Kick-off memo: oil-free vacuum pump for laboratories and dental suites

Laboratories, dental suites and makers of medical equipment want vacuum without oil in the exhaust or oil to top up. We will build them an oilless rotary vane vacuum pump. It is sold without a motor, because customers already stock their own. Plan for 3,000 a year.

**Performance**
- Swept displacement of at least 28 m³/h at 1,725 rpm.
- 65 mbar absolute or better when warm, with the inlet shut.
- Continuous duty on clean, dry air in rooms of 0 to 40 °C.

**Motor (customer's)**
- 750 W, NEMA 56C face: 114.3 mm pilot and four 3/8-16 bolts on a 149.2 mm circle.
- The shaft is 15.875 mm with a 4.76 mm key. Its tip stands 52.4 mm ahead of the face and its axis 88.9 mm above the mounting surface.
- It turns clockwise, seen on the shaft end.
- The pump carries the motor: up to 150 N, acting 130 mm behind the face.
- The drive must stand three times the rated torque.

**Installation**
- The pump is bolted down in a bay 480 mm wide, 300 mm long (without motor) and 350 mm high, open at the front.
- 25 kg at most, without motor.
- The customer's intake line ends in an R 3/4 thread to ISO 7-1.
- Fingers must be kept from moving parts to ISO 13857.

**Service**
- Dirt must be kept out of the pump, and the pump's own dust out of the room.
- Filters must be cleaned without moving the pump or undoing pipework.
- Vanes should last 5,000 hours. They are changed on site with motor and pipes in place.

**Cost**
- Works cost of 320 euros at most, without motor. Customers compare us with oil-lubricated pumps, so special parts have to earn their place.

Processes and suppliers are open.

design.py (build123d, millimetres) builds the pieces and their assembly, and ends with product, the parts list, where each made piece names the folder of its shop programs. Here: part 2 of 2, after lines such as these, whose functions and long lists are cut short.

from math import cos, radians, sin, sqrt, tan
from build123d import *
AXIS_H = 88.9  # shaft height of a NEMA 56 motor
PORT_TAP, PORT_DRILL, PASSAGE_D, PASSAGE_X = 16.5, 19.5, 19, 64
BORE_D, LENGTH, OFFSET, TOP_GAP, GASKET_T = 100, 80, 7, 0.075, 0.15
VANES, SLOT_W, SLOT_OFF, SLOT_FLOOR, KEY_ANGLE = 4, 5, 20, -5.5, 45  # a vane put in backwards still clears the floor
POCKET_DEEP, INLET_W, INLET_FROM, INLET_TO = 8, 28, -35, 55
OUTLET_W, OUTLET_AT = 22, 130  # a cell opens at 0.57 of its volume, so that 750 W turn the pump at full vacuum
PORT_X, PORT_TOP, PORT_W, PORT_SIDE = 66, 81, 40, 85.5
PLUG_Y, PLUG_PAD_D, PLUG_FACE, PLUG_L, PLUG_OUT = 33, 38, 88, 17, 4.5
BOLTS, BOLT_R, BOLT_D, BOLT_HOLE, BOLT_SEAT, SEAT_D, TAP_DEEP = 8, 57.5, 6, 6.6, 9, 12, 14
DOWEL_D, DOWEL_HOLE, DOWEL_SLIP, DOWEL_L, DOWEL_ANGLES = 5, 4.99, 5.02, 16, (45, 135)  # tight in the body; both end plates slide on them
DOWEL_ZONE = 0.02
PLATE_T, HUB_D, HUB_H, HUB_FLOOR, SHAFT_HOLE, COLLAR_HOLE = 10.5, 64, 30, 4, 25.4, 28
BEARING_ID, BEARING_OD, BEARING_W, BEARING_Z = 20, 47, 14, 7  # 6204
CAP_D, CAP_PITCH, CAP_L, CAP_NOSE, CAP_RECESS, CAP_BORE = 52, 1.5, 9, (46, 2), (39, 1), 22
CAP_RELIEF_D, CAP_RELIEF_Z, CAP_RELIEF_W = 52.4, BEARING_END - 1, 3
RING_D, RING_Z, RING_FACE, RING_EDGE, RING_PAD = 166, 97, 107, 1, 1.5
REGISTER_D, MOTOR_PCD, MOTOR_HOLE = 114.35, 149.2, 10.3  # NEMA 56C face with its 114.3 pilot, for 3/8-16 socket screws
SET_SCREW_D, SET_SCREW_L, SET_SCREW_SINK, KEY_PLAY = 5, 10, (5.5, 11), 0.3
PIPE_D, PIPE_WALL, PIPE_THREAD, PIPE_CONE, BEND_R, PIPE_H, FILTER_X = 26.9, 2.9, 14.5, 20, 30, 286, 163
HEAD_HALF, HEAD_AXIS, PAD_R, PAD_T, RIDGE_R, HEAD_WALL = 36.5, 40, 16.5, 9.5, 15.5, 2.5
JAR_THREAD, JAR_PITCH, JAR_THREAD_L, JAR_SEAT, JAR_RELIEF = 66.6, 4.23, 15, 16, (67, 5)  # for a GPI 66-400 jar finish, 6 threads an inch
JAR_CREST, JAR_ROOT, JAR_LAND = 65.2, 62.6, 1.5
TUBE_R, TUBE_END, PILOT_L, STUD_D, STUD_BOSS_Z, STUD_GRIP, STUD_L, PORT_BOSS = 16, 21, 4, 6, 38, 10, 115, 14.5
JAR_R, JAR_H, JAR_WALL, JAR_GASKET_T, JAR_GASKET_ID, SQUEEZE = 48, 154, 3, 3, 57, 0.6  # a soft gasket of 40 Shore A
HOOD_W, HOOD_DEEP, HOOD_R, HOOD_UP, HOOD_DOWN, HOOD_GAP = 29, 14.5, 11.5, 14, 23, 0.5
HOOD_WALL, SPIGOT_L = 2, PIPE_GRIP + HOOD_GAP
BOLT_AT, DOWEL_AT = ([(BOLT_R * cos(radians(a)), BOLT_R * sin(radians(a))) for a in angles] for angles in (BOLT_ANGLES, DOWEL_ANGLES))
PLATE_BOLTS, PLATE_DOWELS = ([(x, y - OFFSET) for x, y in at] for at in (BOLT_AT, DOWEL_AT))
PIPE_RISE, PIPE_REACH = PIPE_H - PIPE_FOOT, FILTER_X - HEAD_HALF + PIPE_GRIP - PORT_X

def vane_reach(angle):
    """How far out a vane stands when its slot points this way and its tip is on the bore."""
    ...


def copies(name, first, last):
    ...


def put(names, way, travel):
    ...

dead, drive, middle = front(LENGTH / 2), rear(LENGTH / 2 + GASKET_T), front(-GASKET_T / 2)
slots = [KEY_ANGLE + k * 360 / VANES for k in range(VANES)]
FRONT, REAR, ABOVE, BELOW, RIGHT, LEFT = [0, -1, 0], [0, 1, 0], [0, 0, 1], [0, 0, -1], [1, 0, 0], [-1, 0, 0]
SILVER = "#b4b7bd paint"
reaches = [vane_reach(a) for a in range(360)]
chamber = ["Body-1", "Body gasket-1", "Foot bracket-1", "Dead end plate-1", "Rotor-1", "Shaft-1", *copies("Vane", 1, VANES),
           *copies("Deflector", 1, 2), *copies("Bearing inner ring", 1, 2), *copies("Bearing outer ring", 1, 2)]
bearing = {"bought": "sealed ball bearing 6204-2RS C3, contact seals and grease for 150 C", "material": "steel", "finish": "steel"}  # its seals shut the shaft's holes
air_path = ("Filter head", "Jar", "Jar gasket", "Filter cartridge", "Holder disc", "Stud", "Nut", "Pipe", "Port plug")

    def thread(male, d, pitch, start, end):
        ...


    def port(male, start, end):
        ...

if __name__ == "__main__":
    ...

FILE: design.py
    def dowelled(face_z, bore_z, places, levels):
        """The datums are the running face, the bore and the first dowel hole."""
        holes = [[x, y, z] for z in levels for x, y in places]
        return {"datums": [[0, -BOLT_R, face_z], [0, 0, bore_z], holes[0]], "features": [{"at": at, "size": "H7", "position": DOWEL_ZONE} for at in holes]}

    product = {
        "name": "Oilless rotary vane vacuum pump",
        "yearly": 3000,
        "pieces": {
            "Foot bracket": {"folder": "foot_bracket", "material": "cast iron", "finish": SILVER,
                             "threads": [thread(False, CAP_D, CAP_PITCH, [0, 0, HUB_H], [0, 0, CAP_RELIEF_Z + CAP_RELIEF_W])]},
            "Body": {"folder": "body", "material": "cast iron", "finish": SILVER,
                     "threads": [port(False, [s * PORT_X, PORT_TOP, 0], [s * PORT_X, PORT_TOP - PORT_TAP, 0]) for s in (1, -1)]
                     + [port(False, [s * PLUG_FACE, PLUG_Y, 0], [s * (PLUG_FACE - PORT_TAP), PLUG_Y, 0]) for s in (1, -1)]},
            "Dead end plate": {"folder": "dead_end_plate", "material": "cast iron", "finish": SILVER},
            "Body gasket": {"folder": "body_gasket", "material": "PET", "finish": "grey plastic"},
            "Shaft": {"folder": "shaft", "material": "steel C45", "finish": "steel"},
            "Rotor": {"folder": "rotor", "material": "cast iron", "finish": "steel"},
            "Vane": {"folder": "vane", "material": "graphite", "finish": "graphite"},  # resin-impregnated carbon graphite
            "Deflector": {"folder": "deflector", "material": "steel DC01", "finish": "zinc steel"},
            "End cap": {"folder": "end_cap", "material": "free-cutting steel 11SMnPb30", "finish": "zinc steel",
                        "threads": [thread(True, CAP_D, CAP_PITCH, [0, 0, CAP_NOSE[1]], [0, 0, CAP_L])]},
            "Fan": {"folder": "fan", "material": "PA6-GF30", "finish": "black plastic"},
            "Drive fan": {"folder": "drive_fan", "material": "PA6-GF30", "finish": "light grey plastic"},
            "Fin screen": {"folder": "fin_screen", "material": "galvanised steel DX51D", "finish": "zinc steel"},
            "Guard": {"folder": "guard", "material": "PA6-GF30", "finish": SILVER},  # its ears are screwed to the body, at up to 110 C
            "Warning label": {"bought": "printed polyester label 24 across, hot surface sign ISO 7010 W017 and LET COOL", "material": "PET", "finish": "#f2b600 paint", "grams": 0.1},
            "Coupling guard": {"folder": "coupling_guard", "material": "galvanised steel DX51D", "finish": "zinc steel", "flexible": True},
            "Coupling flange": {"folder": "coupling_flange", "material": "sintered steel", "finish": "blackened steel"},
            "Coupling sleeve": {"folder": "coupling_sleeve", "material": "rubber EPDM", "finish": "black rubber"},
            "Pipe": {"folder": "pipe", "material": "stainless steel 304", "finish": "stainless steel",
                     "threads": [port(True, [0, 0, 0], [0, 0, PIPE_THREAD]), port(True, [PIPE_REACH, 0, PIPE_RISE], [PIPE_REACH - PIPE_THREAD, 0, PIPE_RISE])]},
            "Filter head": {"folder": "filter_head", "material": "aluminium A380", "finish": "black paint",
                            "threads": [thread(False, JAR_THREAD, JAR_PITCH, [0, 0, 0], [0, 0, JAR_SEAT - JAR_RELIEF[1]]),
                                        thread(False, STUD_D, 1, [0, 0, STUD_BOSS_Z], [0, 0, STUD_BOSS_Z + STUD_GRIP + 1.5]),
                                        *[port(False, [s * HEAD_HALF, 0, HEAD_AXIS], [s * (HEAD_HALF - deep), 0, HEAD_AXIS]) for s, deep in ((1, PORT_BOSS), (-1, PORT_TAP))]]},
            "Exhaust hood": {"folder": "exhaust_hood", "material": "PA6-GF30", "finish": "black plastic", "threads": [port(True, [-SPIGOT_L, 0, 0], [0, 0, 0])]},
            "Jar": {"folder": "jar", "material": "soda-lime glass", "finish": "clear", "threads": [thread(True, JAR_THREAD, JAR_PITCH, [0, 0, JAR_H - JAR_LAND], [0, 0, JAR_H - JAR_THREAD_L])]},
            "Jar gasket": {"folder": "jar_gasket", "material": "rubber EPDM", "finish": "black rubber"},  # the exhaust is free of oil, and up to 130 C
            "Holder disc": {"folder": "holder_disc", "material": "steel DC01", "finish": "zinc steel"},
            "Filter cartridge": {"bought": "porous bonded fibre filter cartridge 52 x 26 x 76, 10 micron", "material": "felt", "finish": "#8a5226 felt", "grams": 35},
            "Bearing inner ring": {**bearing, "grams": 36},
            "Bearing outer ring": {**bearing, "grams": 70},
            "Disc spring": {"bought": "bearing preload disc spring 46.5 x 30.5 x 0.6, free height 1.5", "material": "spring steel", "finish": "blackened steel", "grams": 4.6},
            "Flat washer": {"folder": "flat_washer", "material": "steel DC01", "finish": "zinc steel"},
            "Snap ring": {"bought": "circlip DIN 472 47 x 1.75", "material": "spring steel", "finish": "blackened steel", "grams": 7, "flexible": True},
            "Retaining ring": {"bought": "circlip DIN 471 32 x 1.5", "material": "spring steel", "finish": "blackened steel", "grams": 4, "flexible": True},
            "Fan clip": {"bought": "circlip DIN 471 16 x 1", "material": "spring steel", "finish": "blackened steel", "grams": 0.7, "flexible": True},
            "Rotor key": {"bought": "parallel key DIN 6885 A 8 x 7 x 40", "material": "steel", "finish": "steel", "grams": 17},
            "Drive key": {"bought": "parallel key 4.76 x 4.76 x 18", "material": "steel", "finish": "steel", "grams": 3},
            "Port plug": {"bought": "hexagon socket taper plug R 3/4 x 17", "material": "steel", "finish": "zinc steel", "grams": 56, "threads": [port(True, [0, 0, 0], [0, 0, -PLUG_L])]},
            "Dowel": {"bought": "ISO2338 5x16"},
            "Bolt": {"bought": "ISO4762 M6x20"},
            "Guard screw": {"bought": "ISO7045 M5x12", "finish": "zinc steel"},  # with a locking patch
            "Set screw": {"bought": f"ISO4026 M5x{SET_SCREW_L}"},  # with a cup point and a locking patch
            "Stud": {"bought": f"ROD M6x{STUD_L}"},
            "Nut": {"bought": "all-metal lock nut ISO 7042 M6", "material": "steel", "finish": "zinc steel", "grams": 2.5, "threads": [thread(False, STUD_D, 1, [0, 0, 0], [0, 0, 6])]},
        },
        "bodies": {
            "frame": ["Foot bracket-1"],
            "rotor": ["Shaft-1", "Rotor-1", "Rotor key-1", "Drive key-1", "Fan-1", "Fan clip-1", "Drive fan-1", "Retaining ring-1", "Coupling sleeve-1", *copies("Set screw", 1, 4),
                      *copies("Coupling flange", 1, 2), *copies("Deflector", 1, 2), *copies("Bearing inner ring", 1, 2)],
            **{f"vane {k}": [f"Vane-{k}"] for k in range(1, VANES + 1)},
        },
        "joins": [
            ["Rotor-1", "Shaft-1", "press"],  # warmed to 200 C; the key carries the torque
            ["Drive fan-1", "Coupling flange-1", "press"],  # on a knurl
            ["Snap ring-1", "Dead end plate-1", "snap"], ["Retaining ring-1", "Coupling flange-1", "snap"], ["Fan clip-1", "Shaft-1", "snap"],
            *[[name, "Shaft-1", "press"] for name in copies("Bearing inner ring", 1, 2)],
            *[["Coupling sleeve-1", name, "press"] for name in copies("Coupling flange", 1, 2)],  # a push fit that slides at about 10 N
            *[[name, "Body-1", "press"] for name in copies("Dowel", 1, 4)],
            ["Warning label-1", "Guard-1", "glue"],
            # Screwed, with threadlocker
            ["End cap-1", "Foot bracket-1", "glue"], *[[f"Stud-{k}", f"Filter head-{k}", "glue"] for k in (1, 2)],
            # Screwed tight, with a setting pipe sealant
            *[[name, "Body-1", "glue"] for name in copies("Pipe", 1, 2) + copies("Port plug", 1, 2)],
            *[[f"Pipe-{k}", f"Filter head-{k}", "glue"] for k in (1, 2)], ["Exhaust hood-1", "Filter head-2", "glue"],
        ],
        "tolerances": {
            "Body": dowelled(-LENGTH / 2, DOWEL_L / 4 - LENGTH / 2, DOWEL_AT, [way * (LENGTH / 2 - DOWEL_L / 4) for way in (-1, 1)]),
            **{name: dowelled(0, BEARING_Z + BEARING_W / 2, PLATE_DOWELS, [DOWEL_L / 4]) for name in ("Foot bracket", "Dead end plate")},
        },
        "joints": [
            {"name": "spin", "type": "hinge", "on": "frame", "moves": "rotor", "at": [0, 0, AXIS_H], "axis": REAR},  # driven clockwise only, seen from the guard
            *[{"name": f"vane {k}", "type": "slide", "on": "rotor", "moves": f"vane {k}", "at": (middle * Rot(Z=a) * Pos(vane_reach(a), SLOT_OFF)).position,
               "axis": [cos(radians(a)), 0, sin(radians(a))], "range": [min(reaches) - vane_reach(a), max(reaches) - vane_reach(a)]} for k, a in enumerate(slots, 1)],
        ],
        # No spring or weight: rotation throws the vanes outward
        "followers": [{"joint": f"vane {k}", "between": [f"Vane-{k}", "Body-1"], "toward": 1} for k in range(1, VANES + 1)],
        "order": [
            {"put": ["Foot bracket-1"]},
            {"group": "body", "steps": [{"put": ["Body-1"]}, put(copies("Dowel", 3, 4), FRONT, 30), put(copies("Dowel", 1, 2), REAR, 30), put("Body gasket-1", REAR, 30)]},
            put("@body", FRONT, 30), put(copies("Bolt", 1, 8), REAR, 130),
            {"group": "rotor", "steps": [{"put": ["Shaft-1"]}, put("Rotor key-1", ABOVE, 10), put("Rotor-1", FRONT, 140)]},
            put("@rotor", FRONT, 150), put("Deflector-1", REAR, 110), put(["Bearing inner ring-1", "Bearing outer ring-1"], REAR, 110),
            put(copies("Vane", 1, VANES), FRONT, 140), put("Dead end plate-1", FRONT, 60),
            put("Deflector-2", FRONT, 55), put(["Bearing inner ring-2", "Bearing outer ring-2"], FRONT, 55), put(copies("Bolt", 9, 16), FRONT, 30),
            *[put(name, FRONT, 40) for name in ("Disc spring-1", "Flat washer-1", "Disc spring-2", "Snap ring-1")],
            put("End cap-1", REAR, 95), put("Fin screen-1", FRONT, 60), put("Fan-1", FRONT, 25), put("Fan clip-1", FRONT, 15),
            put("Guard-1", FRONT, 60), put(copies("Guard screw", 1, 4), FRONT, 80), put("Warning label-1", FRONT, 10),
            {"group": "coupling", "steps": [{"put": ["Coupling flange-1"]}, put("Drive fan-1", FRONT, 25), put("Retaining ring-1", FRONT, 15),
                                            put("Set screw-1", ABOVE, 25), put("Set screw-2", RIGHT, 25)]},
            put("Drive key-1", ABOVE, 10), put("@coupling", REAR, 80), put("Coupling sleeve-1", REAR, 60),
            {"group": "motor half", "steps": [{"put": ["Coupling flange-2"]}, put("Set screw-3", ABOVE, 25), put("Set screw-4", LEFT, 25)]},
            put("@motor half", REAR, 40),  # it comes in on the motor's shaft, which carries it
            put("Coupling guard-1", ABOVE, 165), put("Guard screw-5", RIGHT, 20), put("Guard screw-6", LEFT, 20),
            put("Port plug-1", RIGHT, 15), put("Port plug-2", LEFT, 15), put(copies("Pipe", 1, 2), ABOVE, 20),
            put("Filter head-1", RIGHT, 20), put("Filter head-2", LEFT, 20), put("Exhaust hood-1", LEFT, 20),
            *[put(copies(name, 1, 2), BELOW, 85) for name in ("Stud", "Jar gasket", "Filter cartridge", "Holder disc", "Nut", "Jar")],
        ],
        "show": [{"move": {"spin": 1080}, "seconds": 6, "steady": True}],
        "stands": False,  # bolted down: without a motor its weight lies 6 ahead of the toe
        "mounted": ["Foot bracket-1"],
        "carries": [{"on": ["Foot bracket-1"], "newtons": 150}],  # the motor, whose weight acts 130 behind the ring
        "spec": {
            # The vacuum holds for the warm pump at this speed, with its inlet shut
            "rpm": 1725, "watts": 750, "mbar": 65, "bar": 1, "range_c": [0, 40], "meets": ["air"],
            "vacuum": chamber + [f"{name}-1" for name in air_path],
            "wetted": chamber + [f"{name}-{k}" for name in air_path for k in (1, 2)],
            "mates": [["Filter head-1", "Rp3/4", [FILTER_X + HEAD_HALF, 0, PIPE_H], RIGHT],
                      ["Foot bracket-1", f"PCD {MOTOR_PCD}", (drive * Pos(Z=RING_FACE)).position, REAR]],
            "loads": [{"joint": "spin", "newton_metres": 4.2}, *[{"in": name, "bar": 1} for name in ("Body-1", "Filter head-1", "Jar-1")]],
            "flows": [{"of": "air", "bar": 1, "bore": 15, "in": [FILTER_X + HEAD_HALF - 3, 0, PIPE_H], "out": [BORE_D / 2, 0, AXIS_H - OFFSET + PLUG_Y]},
                      {"of": "air", "bar": 1, "bore": 15, "in": [-BORE_D / 2 + POCKET_DEEP, 0, AXIS_H - OFFSET + BORE_D / 2 * sin(radians(OUTLET_AT))], "out": [-FILTER_X - HEAD_HALF - HOOD_DEEP / 2, 0, PIPE_H - HOOD_DOWN + 3]}],
        },
    }
